We keep hearing the same request from plant automation teams. They want an enclosed, floor-standing press station for fitting bushes, pins and bearings, bought one or two at a time for a particular line. It needs 10 kN with short peaks of 15, a 300 mm stroke and 100 mm/s, and it must record force and depth on every part. Parts are 15 to 250 mm tall and up to 300 across. A standing operator loads one by hand about every 20 seconds, two shifts a day, with the part seat 950 to 1,150 mm off the floor. The pressing face must stay parallel to the bed within 0.05 mm in 200. Customers' tools have a 20 mm shank, 35 long, and tooling can weigh 25 kg. Their nests have a 40 mm spigot and four M8 screws on a 76 mm circle.

Keep it within 850 wide, 1,100 deep and 2,600 high, everything shut and handles included, and under 550 kg. It has to roll to a new spot when a line changes. There's one 230 V single-phase 16 A socket, no compressed air, and oil near the parts isn't allowed. Halls are dry and reach 35 °C. Nobody may reach anything that moves (ISO 13855, 13857 and 14120), and the head must stay up when the power goes. Setters need to get in from more than one side. People will lean on whatever is at waist height, so allow 500 N there.

Count on 20 a year, built to order. It's a mid-priced machine: buyers compare quotes, but they pay for accuracy and safety. We have an ordinary machine-building shop with machining, sheet metal, welding and electrical assembly. Outside firms do castings, forgings, grinding, plating, heat treatment, plastics and profiles.

---

## What the press has to carry

The worst axial load is the 15 kN peak. I want it to close inside the press frame, so that cabinet and guard carry only weight and people. With 20 built a year, stock sections, machined parts and folded sheet suit better than dedicated moulds or castings.

| Choice | Taken | Alternative, and why it loses |
|---|---|---|
| Frame | four columns round the load | A C-frame clearing a 300 mm part has a lever of about 250 mm. To tilt only 0.25 mrad at 10 kN over 760 mm, its back must be a solid 50 x 206 plate, and that spends the whole parallelism allowance. |
| Force | servo motor and ball screw | Air isn't available; hydraulics bring oil. |
| Motor position | folded down beside the cylinder | In line, reducer and motor reach 2,264 + 144 + 270 = 2,678 mm, over the ceiling limit. |
| Front | open, with light curtain and two-hand start | A door would have to open and shut every 20 seconds. |

## A frame that stays parallel

The bed is 35 mm thick and the crown 50, both 610 x 320. Four Ø60 columns stand on 530 x 240 centres, leaving 470 mm between them for the work. Ground shoulders set the height to 760 ±0.02. At worst two columns differ by 0.04 over 240 mm, which is 0.033 in 200.

At 15 kN each column pulls 3,750 N. Its thread relief, Ø31.6, sees 4.8 MPa. The bed, taken as a simple beam, bends 10,000 x 530³ / (48 x 210,000 x 1.14 million) = 0.13 mm at 10 kN.

## From 4 N m to 10 kN

Motor, 5:1 reducer, 1:1 belt and 10 mm screw lead give 4 x 5 x 0.85 x 2π / 0.010 = 10.7 kN. At 3,000 rpm the ram moves 100 mm/s. The 15 kN peak needs 5.6 N m from the motor, so it must be short.

- **Belt:** 15 kN puts 23.9 N m on the screw before friction, or 625 N on the 76.4 mm pitch circle. Friction can raise the pull to 5.6 x 5 / 0.0382 = 733 N, so a shaft load of 700 N would leave the slack side no tension at the peak. The belt is tensioned to 1,100 N, which leaves (1,100 - 733) / 2 = 184 N. The reducer is bought for 1,500 N at the pulley's middle, 53 mm out from its face. The screw's bearings get 1,100 x 0.065 = 72 N m of tilt beside their thrust, and their life is to be tested with it.
- **Ram:** its thinnest section, Ø42.6 outside and Ø36 inside, sees 15,000 / 407 = 37 MPa.
- **Cylinder screws:** four M10 hold the barrel at each end, at 3,750 / 58 = 65 MPa.
- **Anti-rotation key:** the screw's torque becomes about 550 N on a bronze key, or 4 MPa on its flank.
- **Thrust:** a pair of 25 x 62 x 15 screw bearings takes it, clamped by an M65 threaded ring that adjusts to their width.

A broken belt would disconnect the motor's brake. A second brake, of 5 N m, therefore sits on the screw itself. About 30 kg of moving parts and 25 kg of tooling need 55 x 9.81 x 0.010 / 2π = 0.9 N m.

## Measuring force without side load

Four Ø25 rods in ball bushings guide the tool plate. It hangs from an upper plate on four shoulder screws with about 0.5 mm of play each way, so the ram doesn't fight the rods. A 20 kN load cell presses through a domed button on a hardened adapter, which also holds the 20 mm tool shank.

A transducer reads the tool plate's position through a rod and tie bar. Its magnet floats 2 mm off, so nothing rubs.

Grease can creep down the rods, which stand only 7.5 mm from the tool plate's edge, and from there it would drop on the work. A rim 3 mm high, left standing when the plate is milled, holds it back. The M8 threads for wider tools end 5 mm below the plate's top, so nothing runs through them.

The seat is at 1,044 mm. With the ram up, 311 mm is open above it. A 30 mm locating pin leaves 281 mm for lifting a part on. At full working stroke the tool stops 11 mm above the seat.

## Keeping hands out

Fixed panes leave an opening 480 mm high. The curtain's window is 470 mm high, so it covers all but 5 mm at top and bottom. Delays of 30 ms and braking of 0.001 x 314 / 12 = 26 ms ask for 2,000 x 0.056 = 112 mm. The tool plate is 165 mm behind the curtain. The start buttons have 600 mm between their caps.

Two side and two rear doors give setters access, each with a coded switch. The tie bars rise through the roof, so two fixed covers enclose them, with gaps mostly 3 mm wide round barrel and stand.

## Making twenty a year

| Pieces | Material | Process and what it asks |
|---|---|---|
| Cabinet frame | S235 tube, 50 x 2.5 | saw, drill, weld, powder-coat; table pads tapped after welding |
| Panels, cabinet doors, ledge | DC01, 1.5 and 2 mm | laser, fold; reliefs at the bends |
| Gear plate | galvanised DX51D, 2 mm | laser, fold |
| Table | S235, 15 mm | laser, countersink, tap, chrome |
| Bed, crown | S235 | mill; related seats bored in one set-up |
| Columns, ram | C45 | turn, grind, chrome; column shoulders ground in one holding |
| Barrel | 6063-T6 profile | saw, turn, mill, hone; screw ports come with the profile |
| Nose, bearing housing, drive plate, tool plate | 6061-T6 | turn or mill, anodise |
| Nut carrier | 7075-T6 | turn, mill |
| Ram bush, key | phosphor bronze | turn, broach; mill |
| Adapter; press tool | 42CrMo4; O1 | turn, harden, grind |
| Guard and door frames | 6063-T6 profile | saw, drill, tap |
| Door and front panes | polycarbonate, 5 mm | rout |
| Roof, rod covers | 5052, 2 mm | laser; covers folded |

Bought units include the motor, reducer, screw, bearings, brakes, belt, load cell, transducer, curtain, control gear and levelling casters.

## Cables, building and service

The control gear stands on one plate behind the cabinet doors. Cables pass the table through three 32 mm grommets. The load-cell cable hangs in a single U beside the head, as a 300 mm square part would touch it behind. The U is 121 mm wide, so the 4 mm cable bends to a radius of about 60 mm, 15 times its thickness. One fan blows in low, the other out high.

The frame is welded first. Bed and columns go on the table, then fixture, crown, cylinder, head and rods. Guard, roof, covers and doors follow, and the wired plate and cabinet panels come last.

Both pulleys and the belt go on and off together. The rod covers come off to change the upper limit switch.

## Check against the brief

| Target | Verdict |
|---|---|
| 10 kN, 15 peak | 10.7 kN calculated at an assumed efficiency of 0.85; below 0.80 it falls short of 10, so the losses are to be measured; at the peak the belt's slack side keeps 184 N, and belt jump is to be tested |
| 300 mm, 100 mm/s | met: 311 - 11 = 300 mm and 3,000 / 5 x 10 / 60 = 100 mm/s, with no speed in reserve |
| Part every 20 s, two shifts | travel takes about 6 s; screw and bearing life to be worked out from the makers' load ratings, then tested |
| Parts 15–250 tall, 300 across | met: 11 to 281 tall; there are 470 between columns, and the load-cell cable hangs 22 mm clear of a 300 mm square |
| Seat height | met, 1,044 mm within 950–1,150 |
| Parallel 0.05 in 200 | columns give 0.033, which leaves 0.017 for bed, crown, bushings, rods and tool plate; their tolerances aren't in the model yet and must be set to fit that; then the whole head is to be tested |
| Force and depth record | to be tested: sensors and controller are fitted, but the transducer stands on the crown, so the bending of bed (0.13 mm) and crown isn't measured; the controller is to take it off by a curve of bending against force, still to be recorded on each press with a bored steel block on the seat |
| Tool, nest, 25 kg | interfaces met: a 20 mm seat 36 deep, a 40 H7 bore and four M8 on 76; brake torque covers 25 kg |
| 850 x 1,100 x 2,600 | met: 729 x 957 x 2,349 over pulls, isolator knob and screw heads |
| Under 550 kg, rolls | about 470 kg calculated from the parts, to be weighed; on casters |
| 230 V, 16 A; no air; no oil near the parts | supply met: 1,500 / 230 = 6.5 A, or 11 A at a power factor of 0.6; a 15 kN peak at full speed takes 5.6 x 314 = 1,760 W at the motor's shaft, or 13 A before losses, and a 13 A type C breaker carries slightly more than that for the few seconds a peak can last; no air or oil is fed in, but ram and rods are greased above the work; the tool plate's rim catches what runs down, and whether any grease creeps past it is to be tested, and the buyer has yet to say if grease there is allowed |
| 35 °C | to be tested |
| Guarding standards | stopping time and gaps to be tested |
| Head stays up | holding torque met, 5 N m against 0.9; both brakes to be tested |
| Access for setters | met, with doors on three sides; a side door needs about 670 mm to swing, so close neighbours mean rolling the press out |
| 500 N at waist height | to be tested |
| Middle price | not costed; quotes for the bought units and the shop's hours have to be added up before release |

The ledge also costs reach: its front edge is 435 mm from the pressing axis.

design.py (build123d, millimetres) builds the pieces and their assembly, and ends with product, the parts list, where each made piece names the folder of its shop programs. Its other words: bodies: what moves as one, the first standing still; joins: how the copies of a body hold; joints: a tree, each at 0 in the pose drawn; stops: copies that meet at the end of a range; couples: gears, screws, belts and cables; cables: drawn only; order: each copy with the way it comes from, and how far; show: about six seconds of the product at work; yearly: how many are made in a year; spec: the ratings, loads, sizes and flows of such a product; drives: what moves each axis; tools: tool points with their payload; unit: two parts of one bought reducer or screw; tolerances: datums, sizes and fits that matter, by piece. Part 1 of 6:

FILE: design.py
"""Enclosed four-column servo press, 10 kN, 300 mm stroke. The operator stands at +y."""
import math
from collections import namedtuple
from functools import cache

from build123d import *


# ---- Cabinet
WIDTH, DEPTH = 700, 750
FRAME_Z, FRAME_H = 120, 680
TUBE, TUBE_WALL, TUBE_R = 50, 2.5, 3
BEARER_Y = 110  # two cross tubes under the table
SKIN, HEAVY_SKIN = 1.5, 2
PANEL_GAP, PANEL_RIM, PANEL_NOTCH = 2, 20, 42
TAB, TAB_T, TAB_PLAY_HOLE = 36, 5, 6.5  # the sheets' holes take up the welded tabs' scatter
PAD, PAD_T = 40, 10
FOOT_W, FOOT_L, FOOT_T, FOOT_EDGE = 80, 100, 10, 10
CASTER_PLATE = 4
FLOOR_LAP = 18
VENT_Y, VENT_LOW, VENT_HIGH = -200, 335, 580
VENT_HUB, VENT_SLOT, VENT_PITCH, VENT_RINGS, VENT_SPOKE = 12, 8, 10.5, 5, 7
FAN, FAN_T, FAN_FLANGE, FAN_HOLES, FILTER, FILTER_T = 120, 38, 4, 105, 130, 6  # 120 mm fan, holes on a 105 square
INLET_Y, INLET_Z = -210, 232
PANEL_HOLE, NOTCH_W, NOTCH_TO = 22.5, 3.2, 13  # IEC 60947-5-1, 22 mm controls, with the notch that keeps them from turning
LEAF_GAP, LEAF_DEEP = 3, 20
PIVOT_RISE, PIVOT_OUT, PIVOT_LEAF = 207, 2, 2.5
PIVOT_FRAME_HOLES, PIVOT_DOOR_HOLE, PIVOT_DOOR_RISE = (28, 40), 12, 21
ISOLATOR_X, ISOLATOR_BOLTS, ISOLATOR_T = -153, 52, 9
LATCH_X, LATCH_W, LATCH_L, LATCH_T, LATCH_KEY, LATCH_HOLES = 44, 30, 120, 6, 36, (36, 76)
LEAF_LIP, LIP_PLAY, CAM_PLAY, SHIM_T = 14, 0.6, 1, 1
KEEPER_W, KEEPER_T, KEEPER_IN, KEEPER_FOOT, KEEPER_HOLES = 40, 5, 23, 26, (10, 40)
LEDGE_OUT, LEDGE_LIP, LEDGE_ROOT = 165, 16, 20
GUSSETS, GUSSET_T, GUSSET_L, GUSSET_H = (-282, -112, 112, 282), 3, 140, 58
GUSSET_WAY, GUSSET_WAY_AT = 24, (24, 27)
LEDGE_BOLT_OFF, LEDGE_BOLT_Z = 12, 790  # a screw on each side of each gusset
LEDGE_COVER_BOLTS, LEDGE_COVER_Y = (-300, -100, 100, 300), 11
LEDGE_WAY_X, LEDGE_WAY_Z, LEDGE_WAY = 50, 778, 20
BUTTON_Y, START_X = 430, 320  # 600 between the two caps, where ISO 13851 asks 550
RESET_X = -200

# ---- Press frame
TABLE_T = 15
TABLE_BOLTS = [(x, y) for x in (-200, 0, 200) for y in (-305, 305)] + [(-280, -155), (280, -155)]
WAY_X, WAY_Y, WAY_D = 280, 305, 32  # cable ways through the table
SLUG_OPENING = ((450, 280), (580, 140))  # a cross-shaped opening in the table under the bed
AXIS_Y = 105
PLATEN_W, PLATEN_L, PLATEN_R = 610, 320, 25
BED_T, CROWN_T, EYE_Y = 35, 50, 50
COLUMN_D, COLUMN_X, COLUMN_Y, DAYLIGHT = 60, 265, 120, 760
DAYLIGHT_BAND = 0.02  # each way: the ground shoulders of the four columns set the crown parallel to the bed
SPIGOT_D, COLUMN_THREAD, COLUMN_PITCH = 38, 36, 3
COLUMN_HEAD, COLUMN_TAIL = 130, 90
NUT_FLATS, NUT_H, WASHER_D, WASHER_T = 55, 29, 66, 5
FIT, REGISTER_PLAY = 0.03, 0.1  # off the shaft at each locating seat, and at both ends of the barrel
LEAD_IN, EDGE_R = 0.5, 3

# ---- Electric cylinder
RISE, FALL, OVERRUN = 15, 285, 5  # the working stroke, and the way on to the buffer at each end
SCREW_D, SCREW_LEAD, RATIO = 32, 10, 5
BARREL, BARREL_R, BARREL_BORE, BARREL_L, BARREL_TIES = 95, 10, 82, 519, 72
GROOVE_W, GROOVE_MOUTH, GROOVE_LIP, GROOVE_DEEP, GROOVE_OFF = 6.5, 5, 1.6, 6, 22  # T-slots for cylinder switches
ENTRY_W, ENTRY_L, ENTRY_DEEP, ENTRY_Z = 7, 42, 2.5, 1900  # here one slot's lips are cut away, to let its switches in and out
LIMIT_PAST = 7  # a switch answers 4 before its middle: 3 past the working stroke, 2 short of the buffer
BARREL_SOCKET, BARREL_SOCKET_L = 83, 30  # it takes the nose's register, and the hone runs out in it
REGISTER_D = BARREL_SOCKET - REGISTER_PLAY
NOSE_D, NOSE_T, NOSE_PILOT, NOSE_PILOT_L, NOSE_BOLTS = 150, 25, 65, 8, 126  # it sits in a 65 H7 bore of the crown, under four M12
NOSE_REGISTER, NOSE_NECK, NOSE_H = 10, 72, 87
BUSH_D, BUSH_L = 58, 80
BUSH_GROOVES, BUSH_GROOVE_W, BUSH_GROOVE_D, BUSH_CHANNEL = (7, 35, 63), 4, 53, 1
WIPER_D, WIPER_T, WIPER_LIP_D, WIPER_LIP = 58, 5, 55.5, 2  # ISO 6195 type A housing for a 50 rod
NIPPLE_ANGLE, NIPPLE_L = -22.5, 5.5  # DIN 71412, M6
FEED_GROOVE_D, FEED_GROOVE_W, FEED_HOLE = 61, 6, 3
BUFFER_T = 12
RAM_D, RAM_BORE, RAM_PLAY = 50, 36, 0.15  # before plating: the ram's chrome and the pressing of the bush take up to two thirds of this play
RAM_THREAD, PLUG_THREAD, FINE, RELIEF = 45, 40, 1.5, 4
RAM_STUD, PLUG_GRIP, RAM_NUT_D, RAM_NUT_H = 28, 22, 58, 9  # locknut KM8
PLUG_D, PLUG_T, PLUG_BOLTS, PLUG_PILOT, PLUG_PILOT_L = 94, 12, 72, 30, 3
CARRIER_D, CARRIER_L, CARRIER_Z, CARRIER_SEAT = 81, 120, 2049, 80
RING_W, RING_ROOT, RING_AT = 10, 78.8, (8, 81)
MAGNET_AT, MAGNET_ANGLE = 71, -26  # it faces the groove of the limit switches
KEY_W, KEY_L, KEY_T, KEY_AT, KEY_SEAT, KEY_BOLTS = 12, 40, 10, 42, 36, 20
SLOT_COVER_W, SLOT_COVER_T, SLOT_END = 24, 3, 11
GREASE_PORT = 8  # the key stands behind it with the ram 135 down, the ball nut's nipple with it 220 down
BALL_NUT_D, BALL_NUT_L, BALL_FLANGE, BALL_FLATS, BALL_FLANGE_T, BALL_BOLTS = 50, 76, 80, 62, 14, 65  # DIN 69051, 32 x 10
HOUSING_H, HOUSING_REGISTER, HOUSING_SPIGOT, HOUSING_ROOM, BOSS_D = 60, 86, 4, 11, 78
BEARING_BORE, BEARING_D, BEARING_W, BEARING_RACE, BEARING_PROUD = 25, 62, 15, 43, 3  # 25TAC62
SHOULDER_D, THROAT_D = 52, 40
THRUST_THREAD, THRUST_H, THRUST_NOSE, THRUST_BORE, THRUST_PINS = 65, 12, 3, 48, 55  # the threaded ring that clamps the outer rings
SCREW_L, LOCK_L, DRIVE_END_D, DRIVE_END_L = 442, 19, 20, 49
TAKE_UP, LOCK_RELIEF = 2, 3  # the journal ends so far inside the bearing pair, and the locknut's face stands over the thread's relief
BRAKE_D, BRAKE_RIM, BRAKE_H, BRAKE_BORE, BRAKE_BOLTS, BRAKE_REGISTER = 95, 10, 16, 47, 87, 3  # on the screw itself, centred by the housing's boss
BRAKE_WAY, BRAKE_WAY_Y, END_WASHER_D, END_WASHER_T = 16, -67, 28, 3
BELT_CENTRES, BELT_W, BELT_T, PULLEY_TEETH = 152, 30, 2.5, 30  # HTD 544-8M-30
PULLEY_D, PULLEY_HUB, PULLEY_HUB_L, PULLEY_FACE, PULLEY_FLANGE = 75, 50, 12, 34, 2
DRIVE_T, TENSION, REDUCER_THROAT = 16, 3, 42
TENSION_BAR, TENSION_BLOCK_W, TENSION_BLOCK_T, TENSION_BLOCK_BOLTS = 16, 44, 12, 28
HOOD_W, HOOD_REAR, HOOD_FRONT, PILLAR_H, PILLAR_IN = 130, 224, 58, 65, 11
REDUCER, REDUCER_H, REDUCER_NECK, REDUCER_PILOT, REDUCER_SHAFT, REDUCER_SHAFT_L = 115, 144, 128, 110, 25, 60
MOTOR, MOTOR_L, MOTOR_FLANGE, MOTOR_PILOT, MOTOR_SHAFT = 110, 270, 12, 95, 19  # 110 frame
FLANGE_BOLTS = 92  # four M8 on a 130 circle
MOTOR_CORNER = 18  # its corners are cut back under the flange, for the screws
MOTOR_SEAMS = (MOTOR_FLANGE, 204)  # under the flange, and above the encoder's cover
MOTOR_PLUGS = ((135, 28), (180, 20), (227, 26))  # power, brake, encoder: distance under the flange, diameter

# ---- Head, guides and tooling
TOOL_PLATE_W, TOOL_PLATE_L, TOOL_PLATE_T, TOOL_PLATE_R, TOOL_PLATE_Z = 340, 220, 20, 20, 1440
GREASE_RIM_W, GREASE_RIM_H = 4, 3  # round the tool plate's top
TOOLING_BOLTS = (110, 45)  # M8, for a wider upper tool
FLOAT_W, FLOAT_T, FLOAT_R = 170, 20, 10
HANGER_D, HANGER_L, HANGER_OFF, HANGER_PLAY = 16, 100, 65, 1  # ISO 7379; the tool plate hangs on them, and finds its place from the rods alone
CELL_D, CELL_H, CELL_BOLTS, CELL_THREAD = 105, 40, 89, 16
ADAPTER_D, ADAPTER_BOLTS, ADAPTER_SLEEVE, ADAPTER_SET = 56, 42, 26, 8
CELL_NUT_H, LOAD_HEAD, LOAD_SPARE, LOAD_STUD, LOAD_CROWN = 8, 6, 2, 32, 100  # the cell presses through a domed button
CLIP_Y, CLIP_X, CLIP_OFF, CLIP_T, CLIP_H = -52, -220, 11, 1.6, 4  # the cell's cable on the tool plate's side and on the crown's rear
TOOL_D, TOOL_L = 50, 100
TOOL_SHANK, TOOL_SHANK_L, TOOL_BORE, TOOL_BORE_L = 20, 35, 12, 40  # 20 H7 tool seat
ROD_D, ROD_X, ROD_Y, ROD_SEAT = 25, 150, 90, 5
ROD_L = 575  # tie bars and magnet stay under the rod covers up to the upper buffer
LM_D, LM_L, LM_FLANGE, LM_FLANGE_T, LM_BOLTS = 40, 112, 62, 8, 51  # LMF25L
TIE_W, TIE_L, TIE_T, TIE_R = 40, 220, 15, 10
STAND_X, STAND_Y, STAND_W, STAND_T, STAND_H = -155, 240, 65, 20, 646
STAND_RECESS_W, STAND_RECESS_DEEP, STAND_RECESS_END = 26, 8, 35
STAND_FOOT_W, STAND_FOOT_L, STAND_FOOT_T, STAND_FOOT_BOLTS, STAND_BOLTS = 116, 26, 12, 96, 36
SCALE_W, SCALE_T, SCALE_L, SCALE_Z, SCALE_END = 35, 30, 550, 1700, 12
SLIDER_W, SLIDER_T, SLIDER_H, SLIDER_BOLTS, LINK_T, LINK_BOLTS = 24, 12, 36, 12, 4, (45, 65)
SLIDER_GAP = 2  # the magnet floats: it reads from 0.1 to 4 off the transducer, and 2 to each side
BASE_D, BASE_T, BASE_PILOT, BASE_PILOT_L, BASE_BOLTS = 100, 22, 40, 18, 76  # 40 H7 bore in the bed
ANVIL_D, ANVIL_H, ANVIL_SPIGOT, ANVIL_SPIGOT_L, ANVIL_FLAT = 50, 172, 30, 12, 11
CHANNEL_W, CHANNEL_L = 20, 114
PIN_D, PIN_OUT, PIN_IN, PIN_PLAY = 10, 30, 18, 0.04
PIN_LAND, PIN_NECK, PIN_BALL, PIN_CONE = 3, 8, 22, 20  # work that comes tilted rights itself on the ball and the neck
BRACKET_L, BRACKET_W, BRACKET_H, BRACKET_Z, BRACKET_BOLTS = 40, 42, 28, 969, 30
SENSOR_D, SENSOR_L, SENSOR_X, SENSOR_GAP, SENSOR_NUT_H = 18, 85, 25, 0.5, 4  # half of its face lies under work as wide as the anvil

# ---- Guard
PROFILE, PROFILE_R, PROFILE_CORE, GUARD_H = 40, 3, 6.8, 1205  # 40 x 40, slot 8
SLOT_W, SLOT_LIP, SLOT_ROOM, SLOT_DEEP = 8.2, 4, 20, 12.2
CONSOLE_RAIL_Z, CONSOLE_T, CONSOLE_LAP, CONSOLE_GASKET = 1620, 6, 9.5, 11.5
HMI_X, HMI_Z, HMI_W, HMI_H, HMI_BEZEL = -170, 1850, 190, 136, 14  # 7 inch panel
BUZZER_X, MODE_X, BUZZER_Z = -264, -147, 1711
RAIL_FOOT_IN = 60  # each low rail is screwed to the table so far from its ends
STILE_W, STILE_T, STILE_WALL, STILE_WEB, STILE_PORT = 45, 20, 2.5, 17, 28  # inside of the section
GLAZE_W, GLAZE_DEEP, PANE_T, LIP_SQUEEZE = 8, 10, 5, 0.25
DOOR_H, DOOR_GAP, REAR_DOOR, SIDE_DOOR = 1120, 3, 305, 664
HINGE_AT, HINGE_W, HINGE_H, HINGE_T, HINGE_HOLES = (411, -467), 60, 60, 5, 32
PULL_W, PULL_L, PULL_T, PULL_IN, PULL_OFF, PULL_HOLES = 34, 110, 22, 87, 6, 80
SWITCH_W, SWITCH_T, SWITCH_IN, SWITCH_HOLES, SWITCH_LEAD = 50, 15, 35, 26, 10
SWITCH_GAP = 3  # the door lands on its buffers, which give 2 at a slam, and never on the switch
STOP_W, STOP_T, STOP_END, STOP_HOLES, DOOR_BUFFER_D = 44, 6, 12, 22, 20  # behind both ends of each free stile
ROOF_T, ROOF_IN = 2, 5
ROOF_BOLTS_X, ROOF_BOLTS_Y = 200, 200
COVER_X, COVER_REAR, COVER_H = 180, -15, 86  # inside the two fixed rod covers
COVER_GAP, COVER_SEAM = 3, 0.4  # round barrel, motor and stand, too narrow for a finger (ISO 13857), and where two edges meet
COVER_FOOT, COVER_APRON, COVER_LAP, COVER_STEP = 26, 125, 48, 10
COVER_TABS, COVER_TAB_L, COVER_TAB_H, COVER_TAB_PLAY = (25, 185), 12, 3, 0.8  # they locate each cover in the roof
APRON_BOLTS, COVER_FOOT_BOLTS, COVER_BOLT_OUT = ((150, -32), (90, -125)), (-40, 150), 17
COVER_LAP_BOLTS = ((-86, 35), (-68, 200))  # they join the two covers, behind and before the barrel
COVER_HOLE = 5  # for M4, with play for the bends' scatter
ROOF_SILL, ROOF_PASS = 4, 5  # the roof reaches so far under the covers, and passes the belt cover by so much
LAMP_X, LAMP_Y, LAMP_D, LAMP_BODY, LAMP_TIER = -290, 315, 50, 142, 44
SHIELD_Z, SHIELD_H, SHIELD_L, SHIELD_W, SHIELD_LIP = 1155, 524, 73, 40, 24
CURTAIN, CURTAIN_L, CURTAIN_Y, SHIELD_BOLTS = 30, 500, 380, 420
FIELD_W, FIELD_H = 550, 480
FRONT_PANE_W, FRONT_PANE_TOP, FRONT_PANE_GAP, FRONT_PANE_R = 690, 1636, 2, 5
FRONT_PANE_X, UPPER_PANE_Z, LOWER_PANE_Z = 110, (1450, 1570), (870,)  # their screws on the rails and on the posts

# ---- Control gear
BACKPLATE_W, BACKPLATE_H, BACKPLATE_TABS = 540, 566, 240
DIN_W, DIN_H, DIN_L, ROW_1, ROW_2 = 35, 7.5, 460, 680, 480  # EN 60715 rail
DUCT_W, DUCT_H, DUCT_PITCH, DUCT_SLOT, DUCT_1, DUCT_2 = 40, 60, 20, 12, 575, 385
SHORT_DUCT_L, GEAR_BOLT_IN = 360, 20
DRIVE_X, DRIVE_Z, DRIVE_W, DRIVE_H, DRIVE_D = 195, 310, 85, 170, 180  # beside the intake fan, with over 50 free above and below
RESISTOR_X, RESISTOR_Z, RESISTOR_L = -140, 215, 165  # 130 under the nearest duct
EARTH_X, EARTH_Y, RISER_X = -150, -200, 285
PANEL_STUD_OFF, ROOF_STUD = 100, (270, -200)
MOUNT, MOUNT_H, MOUNT_X, DOOR_MOUNTS, FLOOR_MOUNT, LEG_MOUNT = 20, 8.5, -220, (395, 520), (-260, -280), (-337, 600)
ROOF_MOUNTS, ROOF_LANES = (110, 200), (-250, -275, -300, -225)  # motor, brake, encoder, limit switches
Module = namedtuple("Module", "x row width height depth grams finish bought")
GEAR = {
    "Main breaker": Module(-190, ROW_1, 36, 85, 70, 230, "white plastic", "circuit breaker 2-pole C13 230 V"),
    "Supply breaker": Module(-150, ROW_1, 36, 85, 70, 230, "white plastic", "circuit breaker 2-pole C4 230 V"),
    "Contactor": Module(-100, ROW_1, 45, 80, 90, 360, "dark grey plastic", "contactor 18 A 230 V, coil 24 V, mirror contact"),
    "Power supply": Module(30, ROW_1, 40, 120, 113, 600, "aluminium", "power supply 230 V to 24 V 5 A 120 W"),
    "Control breaker": Module(90, ROW_1, 36, 85, 70, 200, "white plastic", "electronic breaker 24 V, 3 A, 2 A and 1 A"),
    "Safety relay": Module(180, ROW_1, 90, 100, 114, 480, "yellow plastic", "programmable safety relay 24 V, two-channel, with two-hand, curtain and mode inputs"),
    "Earth terminals": Module(-180, ROW_2, 58, 56, 46, 160, "green plastic", "earth terminal block 4 mm2, bonded to its rail"),
    "Mains filter": Module(-120, ROW_2, 52, 90, 70, 420, "aluminium", "mains filter 230 V 16 A"),
    "Brake relay": Module(-70, ROW_2, 30, 80, 65, 90, "blue plastic", "safety brake relay 24 V 6 A, two force-guided contacts in series, with varistor"),
    "Controller": Module(40, ROW_2, 116, 100, 75, 450, "dark grey plastic", "PLC 24 V, 14 inputs, 10 outputs, 2 analogue inputs, Ethernet"),
    "Cell amplifier": Module(130, ROW_2, 30, 100, 110, 150, "light grey plastic", "load-cell amplifier 24 V, 5 kHz"),
    "Terminals": Module(200, ROW_2, 58, 56, 46, 160, "grey plastic", "terminal block 24 V and 0 V, 2.5 mm2"),
}
CONTACTOR_PITCH, BRAKE_RELAY_PITCH = 60, 34

# ---- Sizes that follow from the above
SIDES = (-1, 1)
INNER_W, INNER_D, INNER_H = WIDTH - 2 * TUBE, DEPTH - 2 * TUBE, FRAME_H - 2 * TUBE
FRAME_MID, TABLE_Z = FRAME_Z + FRAME_H / 2, FRAME_Z + FRAME_H
SILL_Z, HEADER_Z = FRAME_Z + TUBE / 2, TABLE_Z - TUBE / 2
LEG_X, LEG_Y = (WIDTH - TUBE) / 2, (DEPTH - TUBE) / 2
FLOOR_Z = FRAME_Z + TUBE
LEAF_W, LEAF_H = INNER_W / 2 - 1.5 * LEAF_GAP, INNER_H - 2 * LEAF_GAP
LEAF_MID = LEAF_GAP + LEAF_W / 2
KEEPER_L = INNER_H - SHIM_T
LEDGE_BOLTS = [x + s * LEDGE_BOLT_OFF for x in GUSSETS for s in SIDES]
BED_Z = TABLE_Z + TABLE_T
BED_TOP = BED_Z + BED_T
CROWN_Z = BED_TOP + DAYLIGHT
CROWN_TOP = CROWN_Z + CROWN_T
BARREL_Z = CROWN_TOP + NOSE_T
BUSH_Z = NOSE_H - BUSH_L
FEED_AT = BUSH_GROOVES[0] + BUSH_GROOVE_W / 2
NIPPLE_Z = BUSH_Z + FEED_AT
HOUSING_Z = BARREL_Z + BARREL_L
DRIVE_PLATE_Z = HOUSING_Z + HOUSING_H
BEARING_Z = DRIVE_PLATE_Z + BEARING_PROUD - 2 * BEARING_W
PULLEY_Z = BEARING_Z + 2 * BEARING_W + LOCK_L
HOOD_H, HOOD_L = DRIVE_T + PILLAR_H + SKIN, HOOD_REAR + HOOD_FRONT
HOOD_Y = (HOOD_FRONT - HOOD_REAR) / 2
MOTOR_Y, MOTOR_Z = AXIS_Y - BELT_CENTRES, DRIVE_PLATE_Z - REDUCER_H
ADAPTER_Z = TOOL_PLATE_Z + TOOL_PLATE_T
FLOAT_Z = ADAPTER_Z + HANGER_L - FLOAT_T
ADAPTER_H = FLOAT_Z - CELL_H - CELL_NUT_H - LOAD_SPARE - LOAD_HEAD - ADAPTER_Z
RAM_Z, PLUG_STUD = FLOAT_Z + FLOAT_T + PLUG_T + RELIEF + RAM_NUT_H, RELIEF + RAM_NUT_H + PLUG_GRIP
RAM_L = CARRIER_Z - RAM_Z
KEY_SLOT_L = KEY_L + RISE + FALL + 2 * SLOT_END
KEY_SLOT_Z = CARRIER_Z + KEY_AT + (RISE - FALL) / 2
TIE_Z = ADAPTER_Z + ROD_L - 2 * ROD_SEAT
SCALE_X = STAND_X + (STAND_W + SCALE_W) / 2
SLIDER_Y = STAND_Y - (STAND_T + SLIDER_T) / 2 - SLIDER_GAP
ROOF_Z = BED_Z + GUARD_H
POST_X, POST_Y = (WIDTH - PROFILE) / 2, (DEPTH - PROFILE) / 2
SPAN_X, SPAN_Y = WIDTH - 2 * PROFILE, DEPTH - 2 * PROFILE
LOW_RAIL_Z, TOP_RAIL_Z, GUARD_MID = BED_Z + PROFILE / 2, ROOF_Z - PROFILE / 2, BED_Z + GUARD_H / 2
CONSOLE_Z, CONSOLE_H = (CONSOLE_RAIL_Z + TOP_RAIL_Z) / 2, TOP_RAIL_Z - CONSOLE_RAIL_Z - PROFILE
PANE_IN = STILE_W - GLAZE_DEEP + (GLAZE_W - PANE_T) / 2
PANE_Y = (STILE_T - PANE_T) / 2
BACKPLATE_Y, SHORT_DUCT_X = -BEARER_Y - HEAVY_SKIN, (SHORT_DUCT_L - DIN_L) / 2
BACKPLATE_ROWS = (FLOOR_Z + SKIN + TAB / 2, TABLE_Z - TUBE - TAB / 2)

# ---- Holes and features that many pieces share
X, Y, Z = (1, 0, 0), (0, 1, 0), (0, 0, 1)
NX, NY, NZ = (-1, 0, 0), (0, -1, 0), (0, 0, -1)
CUT = Mode.SUBTRACT
PITCH = {3: 0.5, 4: 0.7, 5: 0.8, 6: 1, 8: 1.25, 10: 1.5, 12: 1.75, 16: 2}
CLEARANCE = {4: 4.5, 5: 5.5, 6: 6.6, 8: 9, 10: 11, 12: 13}
TAP_DRILL = {4: 3.3, 5: 4.2, 6: 5, 8: 6.8, 10: 8.5, 12: 10.2, 16: 14}
COUNTERBORE = {4: 8, 5: 10, 6: 11, 8: 15, 10: 18, 12: 20}
RIVET_NUT = {4: (6, 9, 10), 5: (7, 10, 12)}  # shank, countersunk head, length
CLINCH_HOLE = 5.4  # for an M4 self-clinching nut
Drilling = namedtuple("Drilling", "at along d depth through tap thread recess sink fit", defaults=(True, 0, 0, None, 0, False))


def grid(x, y, z=0, about=(0, 0)):
    return [(about[0] + i * x, about[1] + j * y, z) for i in SIDES for j in SIDES]


def ring(d, count, z=0, start=0, about=(0, 0)):
    angles = [math.radians(start + 360 * k / count) for k in range(count)]
    return [(about[0] + d / 2 * math.cos(a), about[1] + d / 2 * math.sin(a), z) for a in angles]


def plain(points, along, d, depth, **more):
    return [Drilling(p, along, d, depth, **more) for p in points]


def clear(points, along, size, depth, recess=0, sunk=False):
    """Clearance holes for a screw, with a counterbore so deep, or a countersink for ISO 10642."""
    return plain(points, along, CLEARANCE[size], depth, recess=(COUNTERBORE[size], recess) if recess else None, sink=2.24 * size if sunk else 0)


def tapped(points, along, size, depth, through=False):
    """Tapped holes through a wall, or blind for a screw that goes in by depth."""
    thread = depth if through else math.ceil(depth + 1.5 * PITCH[size])
    return plain(points, along, TAP_DRILL[size], thread if through else thread + math.ceil(2 * PITCH[size]), through=through, tap=size, thread=thread)


def riveted(points, along, size):
    """Countersunk holes for rivet nuts in a tube's wall."""
    return plain(points, along, RIVET_NUT[size][0], TUBE_WALL, sink=RIVET_NUT[size][1])


def seat(points, along, d, depth, through=True, recess=None):
    """H7 bores with a lead-in."""
    return plain(points, along, d, depth, through=through, recess=recess, sink=(recess[0] if recess else d) + 2 * LEAD_IN, fit=True)


def mouth(points, along, d):
    """A lead-in at the far end of a bore."""
    return plain(points, along, d, 2 * LEAD_IN, through=False, sink=d + 2 * LEAD_IN)


def on(point, normal=Z, x_dir=None):
    return Location(Plane(origin=point, x_dir=x_dir, z_dir=normal))


def outline(corners, plane=Plane.XZ):
    with BuildSketch(plane) as drawn:
        with BuildLine():
            Polyline(corners, close=True)
        make_face()
    return drawn.sketch


def turned(profile, mode=Mode.ADD):
    """A body of revolution about z from (diameter, z) corners."""
    revolve(outline([(d / 2, z) for d, z in profile]), Axis.Z, mode=mode)


def rod(d, z0, z1, at=((0, 0),), plane=Plane.XY, mode=Mode.ADD):
    with Locations(*[plane.location * Pos(p[0], p[1], (z0 + z1) / 2) for p in at]):
        Cylinder(d / 2, abs(z1 - z0), mode=mode)


def block(x, y, z, mode=Mode.ADD):
    """A box between pairs of coordinates; a single size is centred."""
    spans = [v if isinstance(v, tuple) else (-v / 2, v / 2) for v in (x, y, z)]
    with Locations(tuple((a + b) / 2 for a, b in spans)):
        Box(*(abs(b - a) for a, b in spans), mode=mode)


def rounded(w, l, r, z=0, at=(0, 0), plane=Plane.XY):
    with BuildSketch(plane.offset(z)) as drawn:
        with Locations(at):
            if 2 * r < min(w, l):
                RectangleRounded(w, l, r)
            else:
                SlotOverall(max(w, l), min(w, l), rotation=0 if w > l else 90)
    return drawn.sketch


def hexagon(flats, z=0):
    with BuildSketch(Plane.XY.offset(z)) as drawn:
        RegularPolygon(flats / 2, 6, major_radius=False)
    return drawn.sketch


@cache
def cutter(h):
    bore = h.tap or h.d
    entry = h.recess[0] if h.recess else bore
    corners = [(0, 0), (h.sink, 0), (entry, (entry - h.sink) / 2)] if h.sink else [(0, 0), (entry, 0)]
    if h.recess:
        corners += [(entry, -h.recess[1]), (bore, -h.recess[1])]
    if h.tap and not h.through:
        corners += [(bore, -h.thread), (h.d, -h.thread)]
    end = h.depth + (1 if h.through else 0)
    with BuildPart() as tool:
        turned(corners + [(corners[-1][0], -end), (0, -end)])
    return tool.part


def drill(holes):
    add([on(h.at, -Vector(h.along)) * cutter(h._replace(at=None, along=None)) for h in holes], mode=CUT)


def keyed_holes(points, t):
    """Holes for 22 mm controls in a sheet on z = 0, their notches toward +y."""
    with BuildSketch() as holes:
        with Locations(*points):
            Circle(PANEL_HOLE / 2)
            Rectangle(NOTCH_W, NOTCH_TO, align=(Align.CENTER, Align.MIN))
    extrude(holes.sketch, amount=t, dir=Z, mode=CUT)


def bent(corners, t, plane):
    """The section of a folded strip: the corners of one face, metal to their left, inner radius t."""
    legs = [Vector(b) - Vector(a) for a, b in zip(corners, corners[1:])]
    with BuildSketch(plane) as section:
        with BuildLine():
            FilletPolyline(corners, radius=[2 * t if a.cross(b).Z > 0 else t for a, b in zip(legs, legs[1:])])
            offset(amount=t, side=Side.LEFT)
        make_face()
    return section.sketch


def flange(a, b, height, t):
    """Folds a flange up from the edge a to b of a sheet that lies to its left; inner radius t."""
    run = Vector(b) - Vector(a)
    across = Plane(origin=a, x_dir=(run.Y, -run.X, 0), z_dir=-run)
    extrude(bent([(-t, 0), (2 * t, 0), (2 * t, height)], t, across), amount=run.length, dir=run)


def rim(w, l, height, t, short=0):
    """Four flanges round a face, w by l outside, each stopping short of the corners."""
    x, y = w / 2 - 2 * t, l / 2 - 2 * t
    for s in SIDES:
        flange((-s * (x - short), -s * y), (s * (x - short), -s * y), height, t)
        flange((s * x, -s * (y - short)), (s * x, s * (y - short)), height, t)


# ==== Cabinet frame: MIG-welded, then powder-coated
def square_tube(length, holes=()):
    with BuildPart() as tube:
        extrude(rounded(TUBE, TUBE, TUBE_R), amount=length / 2, both=True)
        block(TUBE - 2 * TUBE_WALL, TUBE - 2 * TUBE_WALL, length, CUT)
        drill(holes)
    return tube.part


# A rail lies along its z with +x up; its -y side faces outward.
VENT_HOLE = plain([(0, TUBE / 2, 120)], NY, 5, TUBE_WALL)  # lets the welding gas out
PIVOT_NUT_HOLES = riveted([(TUBE / 2, y - TUBE / 2, s * PIVOT_RISE) for y in PIVOT_FRAME_HOLES for s in SIDES], NX, 4)
KEEPER_NUT_HOLES = riveted([(-TUBE / 2, KEEPER_HOLES[1] - TUBE / 2, s * KEEPER_HOLES[0]) for s in SIDES], X, 5)
LEDGE_NUT_HOLES = riveted([(LEDGE_BOLT_Z - HEADER_Z, -TUBE / 2, x) for x in LEDGE_BOLTS], Y, 5)
REAR_LEG_HOLES, DOOR_TUBE_HOLES = VENT_HOLE + PIVOT_NUT_HOLES, VENT_HOLE + KEEPER_NUT_HOLES
LEDGE_HEADER_HOLES = LEDGE_NUT_HOLES + plain([(LEDGE_WAY_Z - HEADER_Z, -TUBE / 2, LEDGE_WAY_X)], Y, LEDGE_WAY, TUBE)


def make_front_leg():
    return square_tube(FRAME_H, VENT_HOLE)


def make_rear_leg():
    return square_tube(FRAME_H, REAR_LEG_HOLES)


def make_side_tube():
    return square_tube(INNER_D, VENT_HOLE)


def make_cross_tube():
    return square_tube(INNER_W, VENT_HOLE)


def make_door_tube():
    return square_tube(INNER_W, DOOR_TUBE_HOLES)


def make_ledge_header():
    return square_tube(INNER_W, LEDGE_HEADER_HOLES)


def flat_plate(w, l, t, r, holes):
    with BuildPart() as plate:
        extrude(rounded(w, l, r), amount=t)
        drill(holes)
    return plate.part


CASTER_BOLTS = grid(FOOT_W / 2 - FOOT_EDGE, FOOT_L / 2 - FOOT_EDGE)
CASTER_PAD_HOLES = tapped(CASTER_BOLTS, Z, 8, FOOT_T, True)
TABLE_PAD_HOLES = tapped([(0, 0, PAD_T)], NZ, 10, PAD_T, True)
TAB_HOLES = tapped([(0, 0, 0)], Z, 5, TAB_T, True)


def make_caster_pad():
    return flat_plate(FOOT_W, FOOT_L, FOOT_T, TUBE_R, CASTER_PAD_HOLES)


def make_table_pad():
    return flat_plate(PAD, PAD, PAD_T, 2, TABLE_PAD_HOLES)


def make_tab():
    return flat_plate(TAB, TAB, TAB_T, 2, TAB_HOLES)


def make_floor():
    with BuildPart() as floor:
        with BuildSketch():
            Rectangle(INNER_W + 2 * FLOOR_LAP, INNER_D + 2 * FLOOR_LAP)
            with Locations(*grid(LEG_X, LEG_Y)):
                Rectangle(TUBE + 2, TUBE + 2, mode=CUT)
            with Locations((0, -LEG_Y)):
                Rectangle(KEEPER_W + 2, TUBE + 2, mode=CUT)
        extrude(amount=SKIN)
    return floor.part


# ==== Cabinet sheet metal: the outer face is z = 0, the flanges rise inward
def panel_holes(opening):
    return plain(grid((opening - TAB) / 2, (INNER_H - TAB) / 2), Z, TAB_PLAY_HOLE, SKIN)


def fan_holes(vent):
    return clear(grid(FAN_HOLES / 2, FAN_HOLES / 2, about=vent), Z, 4, SKIN)


def vent_slots(at):
    with BuildSketch() as slots:
        with Locations(at):
            for k in reversed(range(VENT_RINGS)):
                Circle(VENT_HUB + k * VENT_PITCH + VENT_SLOT)
                Circle(VENT_HUB + k * VENT_PITCH, mode=CUT)
            for s in SIDES:
                Rectangle(FILTER, VENT_SPOKE, rotation=45 * s, mode=CUT)
    return slots.sketch


def panel(opening, vent=None, holes=(), inlet=None):
    w, h = opening - 2 * PANEL_GAP, INNER_H - 2 * PANEL_GAP
    with BuildPart() as sheet:
        with BuildSketch():
            Rectangle(w, h)
            with Locations((0, -h / 2), (0, h / 2)):  # bend reliefs
                Rectangle(w - 2 * PANEL_NOTCH + 2 * SKIN, 6 * SKIN, mode=CUT)
            with Locations((-w / 2, 0), (w / 2, 0)):
                Rectangle(6 * SKIN, h - 2 * PANEL_NOTCH + 2 * SKIN, mode=CUT)
        extrude(amount=SKIN)
        rim(w, h, PANEL_RIM, SKIN, PANEL_NOTCH - 2 * SKIN)
        drill(panel_holes(opening) + list(holes))
        if vent:
            extrude(vent_slots(vent), amount=SKIN, dir=Z, mode=CUT)
            drill(fan_holes(vent))
        if inlet:
            keyed_holes([inlet], SKIN)
    return sheet.part


LOW_VENT, HIGH_VENT = (-VENT_Y, VENT_LOW - FRAME_MID), (VENT_Y, VENT_HIGH - FRAME_MID)
INLET = (INLET_Y, INLET_Z - FRAME_MID, 0)
EXHAUST_STUD = plain([(PANEL_GAP - INNER_D / 2, -PANEL_STUD_OFF, PIVOT_DOOR_HOLE)], X, 5, SKIN)  # earth studs
INTAKE_STUD = plain([(INNER_D / 2 - PANEL_GAP, PANEL_STUD_OFF, PIVOT_DOOR_HOLE)], NX, 5, SKIN)
FRONT_STUD = plain([(PANEL_GAP - INNER_W / 2, PANEL_STUD_OFF, PIVOT_DOOR_HOLE)], X, 5, SKIN)


def make_intake_panel():
    return panel(INNER_D, LOW_VENT, INTAKE_STUD)


def make_exhaust_panel():
    return panel(INNER_D, HIGH_VENT, EXHAUST_STUD, INLET)


def make_front_panel():
    return panel(INNER_W, holes=FRONT_STUD)


LEAF_HINGE_HOLES = clear([(SKIN - LEAF_W / 2, s * PIVOT_RISE + k * PIVOT_DOOR_RISE, PIVOT_DOOR_HOLE) for s in SIDES for k in SIDES], NX, 4, SKIN)
LEAF_STUD = plain([(-LEAF_W / 2, 0, PIVOT_DOOR_HOLE)], X, 5, SKIN)
ISOLATOR = (INNER_W / 2 + ISOLATOR_X - LEAF_MID, 0, 0)
LATCH = (INNER_W / 2 - LATCH_X - LEAF_MID, -LATCH_KEY, 0)
LATCH_SCREW_HOLES = clear([(LATCH[0], LATCH[1] + y, SKIN) for y in LATCH_HOLES], NZ, 4, SKIN)


def cabinet_door(holes, lip=0):
    with BuildPart() as door:
        block(LEAF_W - 4 * SKIN, LEAF_H - 4 * SKIN, (0, SKIN))
        rim(LEAF_W, LEAF_H, LEAF_DEEP, SKIN, SKIN)
        if lip:  # it lies behind the other door, which holds this one shut
            edge, root, back = LEAF_W / 2, LEAF_DEEP - 4, LEAF_DEEP + LIP_PLAY
            block((edge - SKIN, edge), LEAF_H, (root, LEAF_DEEP), CUT)
            extrude(bent([(edge, root), (edge, back), (edge + lip, back)], SKIN, Plane.XZ), amount=LEAF_H / 2 - 3 * SKIN, both=True)
        drill(LEAF_HINGE_HOLES + LEAF_STUD + holes)
    return door.part


def make_switch_door():
    return cabinet_door(plain([ISOLATOR], Z, PANEL_HOLE, SKIN) + clear(grid(ISOLATOR_BOLTS / 2, ISOLATOR_BOLTS / 2, about=ISOLATOR), Z, 4, SKIN), LEAF_LIP)


def make_latch_door():
    return cabinet_door(plain([LATCH], Z, PANEL_HOLE, SKIN) + LATCH_SCREW_HOLES)


KEEPER_FIXINGS = [h for s in SIDES for h in clear([(s * (KEEPER_L / 2 - KEEPER_T), k * KEEPER_HOLES[0], KEEPER_HOLES[1] - KEEPER_IN) for k in SIDES], (s, 0, 0), 5, KEEPER_T)]


def make_keeper_bar():  # both doors shut against it, and the lock's cam turns behind it
    with BuildPart() as bar:
        section = [(-KEEPER_L / 2, KEEPER_FOOT), (-KEEPER_L / 2, 0), (KEEPER_L / 2, 0), (KEEPER_L / 2, KEEPER_FOOT)]
        extrude(bent(section, KEEPER_T, Plane.XZ), amount=KEEPER_W / 2, both=True)
        drill(KEEPER_FIXINGS)
    return bar.part


# The ledge's top is z = 0 and its root y = 0; it is built upside down, so its x runs against the machine's.
LEDGE_H = TABLE_T + TUBE
LEDGE_BOLT_HOLES = clear([(x, HEAVY_SKIN, BED_Z - LEDGE_BOLT_Z) for x in LEDGE_BOLTS], NY, 5, HEAVY_SKIN)
LEDGE_LIP_HOLES = plain([(x, LEDGE_COVER_Y, LEDGE_H - HEAVY_SKIN) for x in LEDGE_COVER_BOLTS], NZ, CLINCH_HOLE, HEAVY_SKIN)
LEDGE_COVER_HOLES = clear([(x, LEDGE_COVER_Y, 0) for x in LEDGE_COVER_BOLTS], Z, 4, HEAVY_SKIN)
BUTTONS = {"Start button": (-START_X, START_X), "Reset button": (RESET_X,), "Stop button": (0,)}


def make_ledge():
    t = HEAVY_SKIN
    half = WIDTH / 2 - 2 * t
    with BuildPart() as ledge:
        section = [(LEDGE_ROOT - t, LEDGE_H - t), (0, LEDGE_H - t), (0, 0), (LEDGE_OUT, 0), (LEDGE_OUT, LEDGE_LIP)]
        extrude(bent(section, t, Plane.YZ), amount=half - t, both=True)
        flange((half, 3 * t), (half, LEDGE_OUT - 3 * t), LEDGE_H, t)
        flange((-half, LEDGE_OUT - 3 * t), (-half, 3 * t), LEDGE_H, t)
        extrude(outline([(LEDGE_ROOT, LEDGE_H), (LEDGE_OUT, LEDGE_LIP), (LEDGE_OUT, LEDGE_H)], Plane.YZ), amount=WIDTH, both=True, mode=CUT)
        drill(LEDGE_BOLT_HOLES + LEDGE_LIP_HOLES + plain([(-LEDGE_WAY_X, 0, BED_Z - LEDGE_WAY_Z)], Y, LEDGE_WAY, t))
        keyed_holes([(-x, BUTTON_Y - DEPTH / 2) for row in BUTTONS.values() for x in row], t)
    return ledge.part


def make_ledge_gusset():  # welded under the ledge's top and to its rear wall
    t, corner = HEAVY_SKIN, 2.5 * HEAVY_SKIN
    with BuildPart() as gusset:
        section = [(corner, t), (GUSSET_L, t), (GUSSET_L, LEDGE_LIP), (LEDGE_ROOT, GUSSET_H), (t, GUSSET_H), (t, corner)]
        extrude(outline(section, Plane.XY), amount=GUSSET_T)
        rod(GUSSET_WAY, 0, GUSSET_T, [GUSSET_WAY_AT], mode=CUT)
    return gusset.part


def make_ledge_cover():
    t = HEAVY_SKIN
    with BuildPart() as cover:
        section = [(t, 0), (LEDGE_ROOT, 0), (LEDGE_OUT - 1.5 * t, LEDGE_H - LEDGE_LIP - t / 2)]
        extrude(bent(section, t, Plane.YZ), amount=WIDTH / 2 - t - 0.5, both=True)
        drill(LEDGE_COVER_HOLES)
    return cover.part


# The backplate's face is z = 0; the gear stands on its -z side, so its x runs against the machine's.
def on_backplate(points):
    return [(-x, z - FRAME_MID, 0) for x, z in points]


DIN_BOLTS = [(s * (DIN_L / 2 - GEAR_BOLT_IN), z) for z in (ROW_1, ROW_2) for s in SIDES]
DUCT_BOLTS = [(x + s * (length / 2 - GEAR_BOLT_IN), z) for x, z, length in ((0, DUCT_1, DIN_L), (SHORT_DUCT_X, DUCT_2, SHORT_DUCT_L)) for s in SIDES]
DRIVE_BOLTS = [(DRIVE_X + s * 30, DRIVE_Z + s * (DRIVE_H / 2 - 6)) for s in SIDES]
RESISTOR_BOLTS = [(RESISTOR_X + s * (RESISTOR_L / 2 - 6), RESISTOR_Z) for s in SIDES]
BACKPLATE_FIXINGS = plain(on_backplate([(s * BACKPLATE_TABS, z) for s in SIDES for z in BACKPLATE_ROWS]), Z, TAB_PLAY_HOLE, HEAVY_SKIN)
GEAR_NUT_HOLES = plain(on_backplate(DIN_BOLTS + DUCT_BOLTS + DRIVE_BOLTS + RESISTOR_BOLTS), Z, CLINCH_HOLE, HEAVY_SKIN)


def make_backplate():
    t = HEAVY_SKIN
    with BuildPart() as plate:
        section = [(-BACKPLATE_W / 2, PANEL_RIM), (-BACKPLATE_W / 2, 0), (BACKPLATE_W / 2, 0), (BACKPLATE_W / 2, PANEL_RIM)]
        extrude(bent(section, t, Plane.XZ), amount=BACKPLATE_H / 2, both=True)
        drill(BACKPLATE_FIXINGS + GEAR_NUT_HOLES)
    return plate.part


# ==== Press frame
WAYS = {"rear": (WAY_X, -WAY_Y), "left": (-WAY_X, WAY_Y), "right": (WAY_X, WAY_Y)}
TABLE_FIXINGS = clear([(x, y, TABLE_T) for x, y in TABLE_BOLTS], NZ, 10, TABLE_T, sunk=True)
RAIL_THREADS = tapped(grid(SPAN_X / 2 - RAIL_FOOT_IN, POST_Y, TABLE_T) + grid(POST_X, SPAN_Y / 2 - RAIL_FOOT_IN, TABLE_T), NZ, 6, TABLE_T, True)
TABLE_EARTH = tapped([(EARTH_X, EARTH_Y, 0)], Z, 5, 7)


def make_table():
    with BuildPart() as table:
        extrude(rounded(WIDTH, DEPTH, TUBE_R), amount=TABLE_T)
        for w, l in SLUG_OPENING:
            extrude(rounded(w, l, 20, at=(0, AXIS_Y)), amount=TABLE_T, mode=CUT)
        drill(plain(grid(COLUMN_X, COLUMN_Y, about=(0, AXIS_Y)), Z, SPIGOT_D + 1, TABLE_T) + plain([(x, y, 0) for x, y in WAYS.values()], Z, WAY_D, TABLE_T))
        drill(TABLE_FIXINGS + RAIL_THREADS + TABLE_EARTH)
    return table.part


BED_EYES, CROWN_EYES = (tapped(grid(COLUMN_X, EYE_Y, t), NZ, 10, t, True) for t in (BED_T, CROWN_T))  # for lifting eyes
BED_HOLES = (BED_EYES + seat(grid(COLUMN_X, COLUMN_Y, BED_T), NZ, SPIGOT_D, BED_T) + seat([(0, 0, BED_T)], NZ, BASE_PILOT, BED_T)
             + tapped(ring(BASE_BOLTS, 4, BED_T, 45), NZ, 8, 12))
CROWN_HOLES = (CROWN_EYES + seat(grid(COLUMN_X, COLUMN_Y, CROWN_T), NZ, SPIGOT_D, CROWN_T) + mouth(grid(COLUMN_X, COLUMN_Y), Z, SPIGOT_D)
               + seat([(0, 0, CROWN_T)], NZ, NOSE_PILOT, CROWN_T)
               + seat(grid(ROD_X, ROD_Y, CROWN_T), NZ, LM_D, CROWN_T, recess=(LM_FLANGE + 1, LM_FLANGE_T))
               + tapped([p for rod_at in grid(ROD_X, ROD_Y) for p in ring(LM_BOLTS, 4, CROWN_T - LM_FLANGE_T, 45, rod_at)], NZ, 5, 9)
               + tapped(ring(NOSE_BOLTS, 4, CROWN_T), NZ, 12, 20)
               + tapped([(STAND_X + s * STAND_FOOT_BOLTS / 2, STAND_Y - AXIS_Y, CROWN_T) for s in SIDES], NZ, 8, 13))
CROWN_CLIP_HOLE = tapped([(CLIP_X + CLIP_OFF, -PLATEN_L / 2, CROWN_T / 2)], Y, 4, 9)


def make_bed():
    return flat_plate(PLATEN_W, PLATEN_L, BED_T, PLATEN_R, BED_HOLES)


def make_crown():
    return flat_plate(PLATEN_W, PLATEN_L, CROWN_T, PLATEN_R, CROWN_HOLES + CROWN_CLIP_HOLE)


def column_end(length, grip):
    """From a shoulder outward: spigot, thread relief, thread."""
    spigot, root = SPIGOT_D - FIT, COLUMN_THREAD - 4.4
    return [(COLUMN_D, -1), (COLUMN_D - 2, 0), (spigot, 0), (spigot, grip - 12), (COLUMN_THREAD, grip - 10), (COLUMN_THREAD, grip - 8), (root, grip - 8), (root, grip - 2),
            (COLUMN_THREAD, grip - 2), (COLUMN_THREAD, length - 2.5), (COLUMN_THREAD - 5, length)]

COLUMN_TOP, COLUMN_FOOT = column_end(COLUMN_HEAD, CROWN_T), column_end(COLUMN_TAIL, BED_T + TABLE_T)
SHOULDER_R = (COLUMN_D + SPIGOT_D) / 4


def make_column():
    with BuildPart() as column:
        turned([(0, -COLUMN_TAIL)] + [(d, -z) for d, z in reversed(COLUMN_FOOT)] + [(d, DAYLIGHT + z) for d, z in COLUMN_TOP] + [(0, DAYLIGHT + COLUMN_HEAD)])
    return column.part


# ==== Electric cylinder
def barrel_section(bore=BARREL_BORE):
    with BuildSketch() as section:
        RectangleRounded(BARREL, BARREL, BARREL_R)
        Circle(bore / 2, mode=CUT)
        with Locations(*grid(BARREL_TIES / 2, BARREL_TIES / 2)):
            Circle(TAP_DRILL[10] / 2, mode=CUT)
        with PolarLocations(BARREL / 2, 4):
            with Locations((0, -GROOVE_OFF), (0, GROOVE_OFF)):
                Rectangle(2 * GROOVE_DEEP, GROOVE_MOUTH, mode=CUT)
                with Locations((-(GROOVE_DEEP + GROOVE_LIP) / 2, 0)):
                    RectangleRounded(GROOVE_DEEP - GROOVE_LIP, GROOVE_W, 0.4, mode=CUT)
    return section.sketch


def in_port(holes):
    """Threads in an extrusion's screw ports, which need no drilling."""
    return [h._replace(depth=h.thread + 0.5) for h in holes]


SLOT_COVER_BOLTS = [s * (KEY_SLOT_L / 2 + 10) for s in SIDES]
BARREL_HOLES = in_port(tapped(grid(BARREL_TIES / 2, BARREL_TIES / 2), Z, 10, 21) + tapped(grid(BARREL_TIES / 2, BARREL_TIES / 2, BARREL_L), NZ, 10, 24))
BARREL_COVER_HOLES = tapped([(0, BARREL / 2, KEY_SLOT_Z - BARREL_Z + z) for z in SLOT_COVER_BOLTS], NY, 4, (BARREL - BARREL_BORE) / 2, True)
KEY_SLOT_W = KEY_W + 0.1
BARREL_FOOT = [(BARREL_SOCKET + 1, 0), (BARREL_SOCKET, LEAD_IN), (BARREL_SOCKET, BARREL_SOCKET_L - 2), (BARREL_BORE, BARREL_SOCKET_L)]
BARREL_MOUTH = [(BARREL_BORE, BARREL_L - 10), (HOUSING_REGISTER, BARREL_L - HOUSING_SPIGOT - LEAD_IN), (HOUSING_REGISTER, BARREL_L - LEAD_IN),
                (HOUSING_REGISTER + 1, BARREL_L)]  # the cone leads the guide rings in


def make_barrel():
    with BuildPart() as barrel:
        extrude(barrel_section(), amount=BARREL_L)
        for end in (BARREL_FOOT, BARREL_MOUTH):
            turned([(0, end[0][1]), *end, (0, end[-1][1])], CUT)
        extrude(rounded(KEY_SLOT_W, KEY_SLOT_L, KEY_W, at=(0, KEY_SLOT_Z - BARREL_Z), plane=Plane.XZ), amount=-BARREL, mode=CUT)
        extrude(rounded(ENTRY_W, ENTRY_L, ENTRY_W, BARREL / 2, (-GROOVE_OFF, ENTRY_Z - BARREL_Z), Plane.YZ), amount=-ENTRY_DEEP, mode=CUT)
        drill(BARREL_HOLES + BARREL_COVER_HOLES)
    return barrel.part


SLOT_COVER_HOLES = clear([(0, y, SLOT_COVER_T) for y in SLOT_COVER_BOLTS], NZ, 4, SLOT_COVER_T)


def make_slot_cover():
    return flat_plate(SLOT_COVER_W, KEY_SLOT_L + 40, SLOT_COVER_T, 3, SLOT_COVER_HOLES + plain([(0, 0, 0)], Z, GREASE_PORT, SLOT_COVER_T))


NOSE_LOW = [(NOSE_PILOT - 2, -NOSE_PILOT_L), (NOSE_PILOT - FIT, 1 - NOSE_PILOT_L), (NOSE_PILOT - FIT, 0), (NOSE_D - 2, 0), (NOSE_D, 1)]
NOSE_HIGH = [(NOSE_D, NOSE_T - 1), (NOSE_D - 2, NOSE_T), (REGISTER_D, NOSE_T), (REGISTER_D, NOSE_T + NOSE_REGISTER - 1), (REGISTER_D - 2, NOSE_T + NOSE_REGISTER),
             (NOSE_NECK, NOSE_T + NOSE_REGISTER), (NOSE_NECK, NOSE_H - 1), (NOSE_NECK - 2, NOSE_H)]
NOSE_BUSH_SEAT = [(BUSH_D + 1, NOSE_H), (BUSH_D, NOSE_H - LEAD_IN), (BUSH_D, BUSH_Z), (RAM_D + 2, BUSH_Z)]
WIPER_Z = WIPER_LIP - NOSE_PILOT_L
WIPER_GROOVE, FEED_GROOVE = (WIPER_Z, WIPER_Z + WIPER_T), tuple(NIPPLE_Z + s * FEED_GROOVE_W / 2 for s in SIDES)
NOSE_MOUTH = [(RAM_D + 2, WIPER_GROOVE[1]), (WIPER_LIP_D, WIPER_GROOVE[1]), (WIPER_LIP_D, LEAD_IN - NOSE_PILOT_L), (WIPER_LIP_D + 1, -NOSE_PILOT_L)]
NOSE_TIE_HOLES = clear(grid(BARREL_TIES / 2, BARREL_TIES / 2), Z, 10, NOSE_T, recess=11)
NOSE_FIXINGS = clear(ring(NOSE_BOLTS, 4, NOSE_T), NZ, 12, NOSE_T)
NIPPLE_WAY = ring(2, 1, start=NIPPLE_ANGLE)[0]
# Grease runs round the bush, through its two holes and up its channel to all three grooves; what is over leaves into the barrel, which breathes.
NOSE_GREASE_HOLE = [h._replace(depth=(NOSE_D - RAM_D) / 2) for h in tapped(ring(NOSE_D, 1, NIPPLE_Z, NIPPLE_ANGLE), tuple(-v for v in NIPPLE_WAY), 6, NIPPLE_L)]


def make_nose():
    with BuildPart() as nose:
        turned(NOSE_LOW + NOSE_HIGH + NOSE_BUSH_SEAT + NOSE_MOUTH)
        rod(WIPER_D, *WIPER_GROOVE, mode=CUT)
        rod(FEED_GROOVE_D, *FEED_GROOVE, mode=CUT)
        drill(NOSE_TIE_HOLES + NOSE_FIXINGS + NOSE_GREASE_HOLE)
    return nose.part


BUSH_PRESS = 0.08
BUSH_FIT_AT = [0, (BUSH_D + BUSH_PRESS) / 2, BUSH_L / 2]
BUSH_OUTSIDE = [(BUSH_D - 1, 0), (BUSH_D + BUSH_PRESS, 1.5), (BUSH_D + BUSH_PRESS, BUSH_L)]
BUSH_INSIDE = [(RAM_D + 2, BUSH_L), (RAM_D, BUSH_L - 1), (RAM_D, 0)]
BUSH_FEED_HOLES = [h for s in SIDES for h in plain([(0, s * (BUSH_D + BUSH_PRESS) / 2, FEED_AT)], (0, -s, 0), FEED_HOLE, (BUSH_D - RAM_D) / 2)]


def make_ram_bush():
    with BuildPart() as bush:
        turned(BUSH_OUTSIDE + BUSH_INSIDE)
        for z in BUSH_GROOVES:
            rod(BUSH_GROOVE_D, z, z + BUSH_GROOVE_W, mode=CUT)
        block((0, RAM_D / 2 + BUSH_CHANNEL), BUSH_GROOVE_W, (FEED_AT, BUSH_L), CUT)
        drill(BUSH_FEED_HOLES)
    return bush.part


RAM_OUTSIDE = [(RAM_D - 2, 0), (RAM_D - RAM_PLAY, 2), (RAM_D - RAM_PLAY, RAM_L), (RAM_THREAD - 2.4, RAM_L), (RAM_THREAD - 2.4, RAM_L + RELIEF), (RAM_THREAD, RAM_L + RELIEF),
               (RAM_THREAD, RAM_L + RAM_STUD - 1.5), (RAM_THREAD - 3, RAM_L + RAM_STUD)]
RAM_SOCKET = PLUG_GRIP + RELIEF
RAM_INSIDE = [(RAM_BORE, RAM_L + RAM_STUD), (RAM_BORE, RAM_SOCKET + 6), (PLUG_THREAD - FINE, RAM_SOCKET + 6), (PLUG_THREAD - FINE, RAM_SOCKET), (PLUG_THREAD, RAM_SOCKET),
              (PLUG_THREAD, LEAD_IN), (PLUG_THREAD + 1, 0)]


def make_ram():
    with BuildPart() as ram:
        turned(RAM_OUTSIDE + RAM_INSIDE)
    return ram.part


PLUG_LOW = [(PLUG_PILOT - 1, -PLUG_PILOT_L), (PLUG_PILOT - FIT, LEAD_IN - PLUG_PILOT_L), (PLUG_PILOT - FIT, 0), (PLUG_D - 1, 0), (PLUG_D, LEAD_IN)]
PLUG_HIGH = [(PLUG_D, PLUG_T - LEAD_IN), (PLUG_D - 1, PLUG_T), (PLUG_THREAD - 2.4, PLUG_T), (PLUG_THREAD - 2.4, PLUG_T + RELIEF), (PLUG_THREAD, PLUG_T + RELIEF),
             (PLUG_THREAD, PLUG_T + PLUG_STUD - 1.5), (PLUG_THREAD - 3, PLUG_T + PLUG_STUD)]
PLUG_HOLES = clear(ring(PLUG_BOLTS, 4, PLUG_T), NZ, 8, PLUG_T, sunk=True)
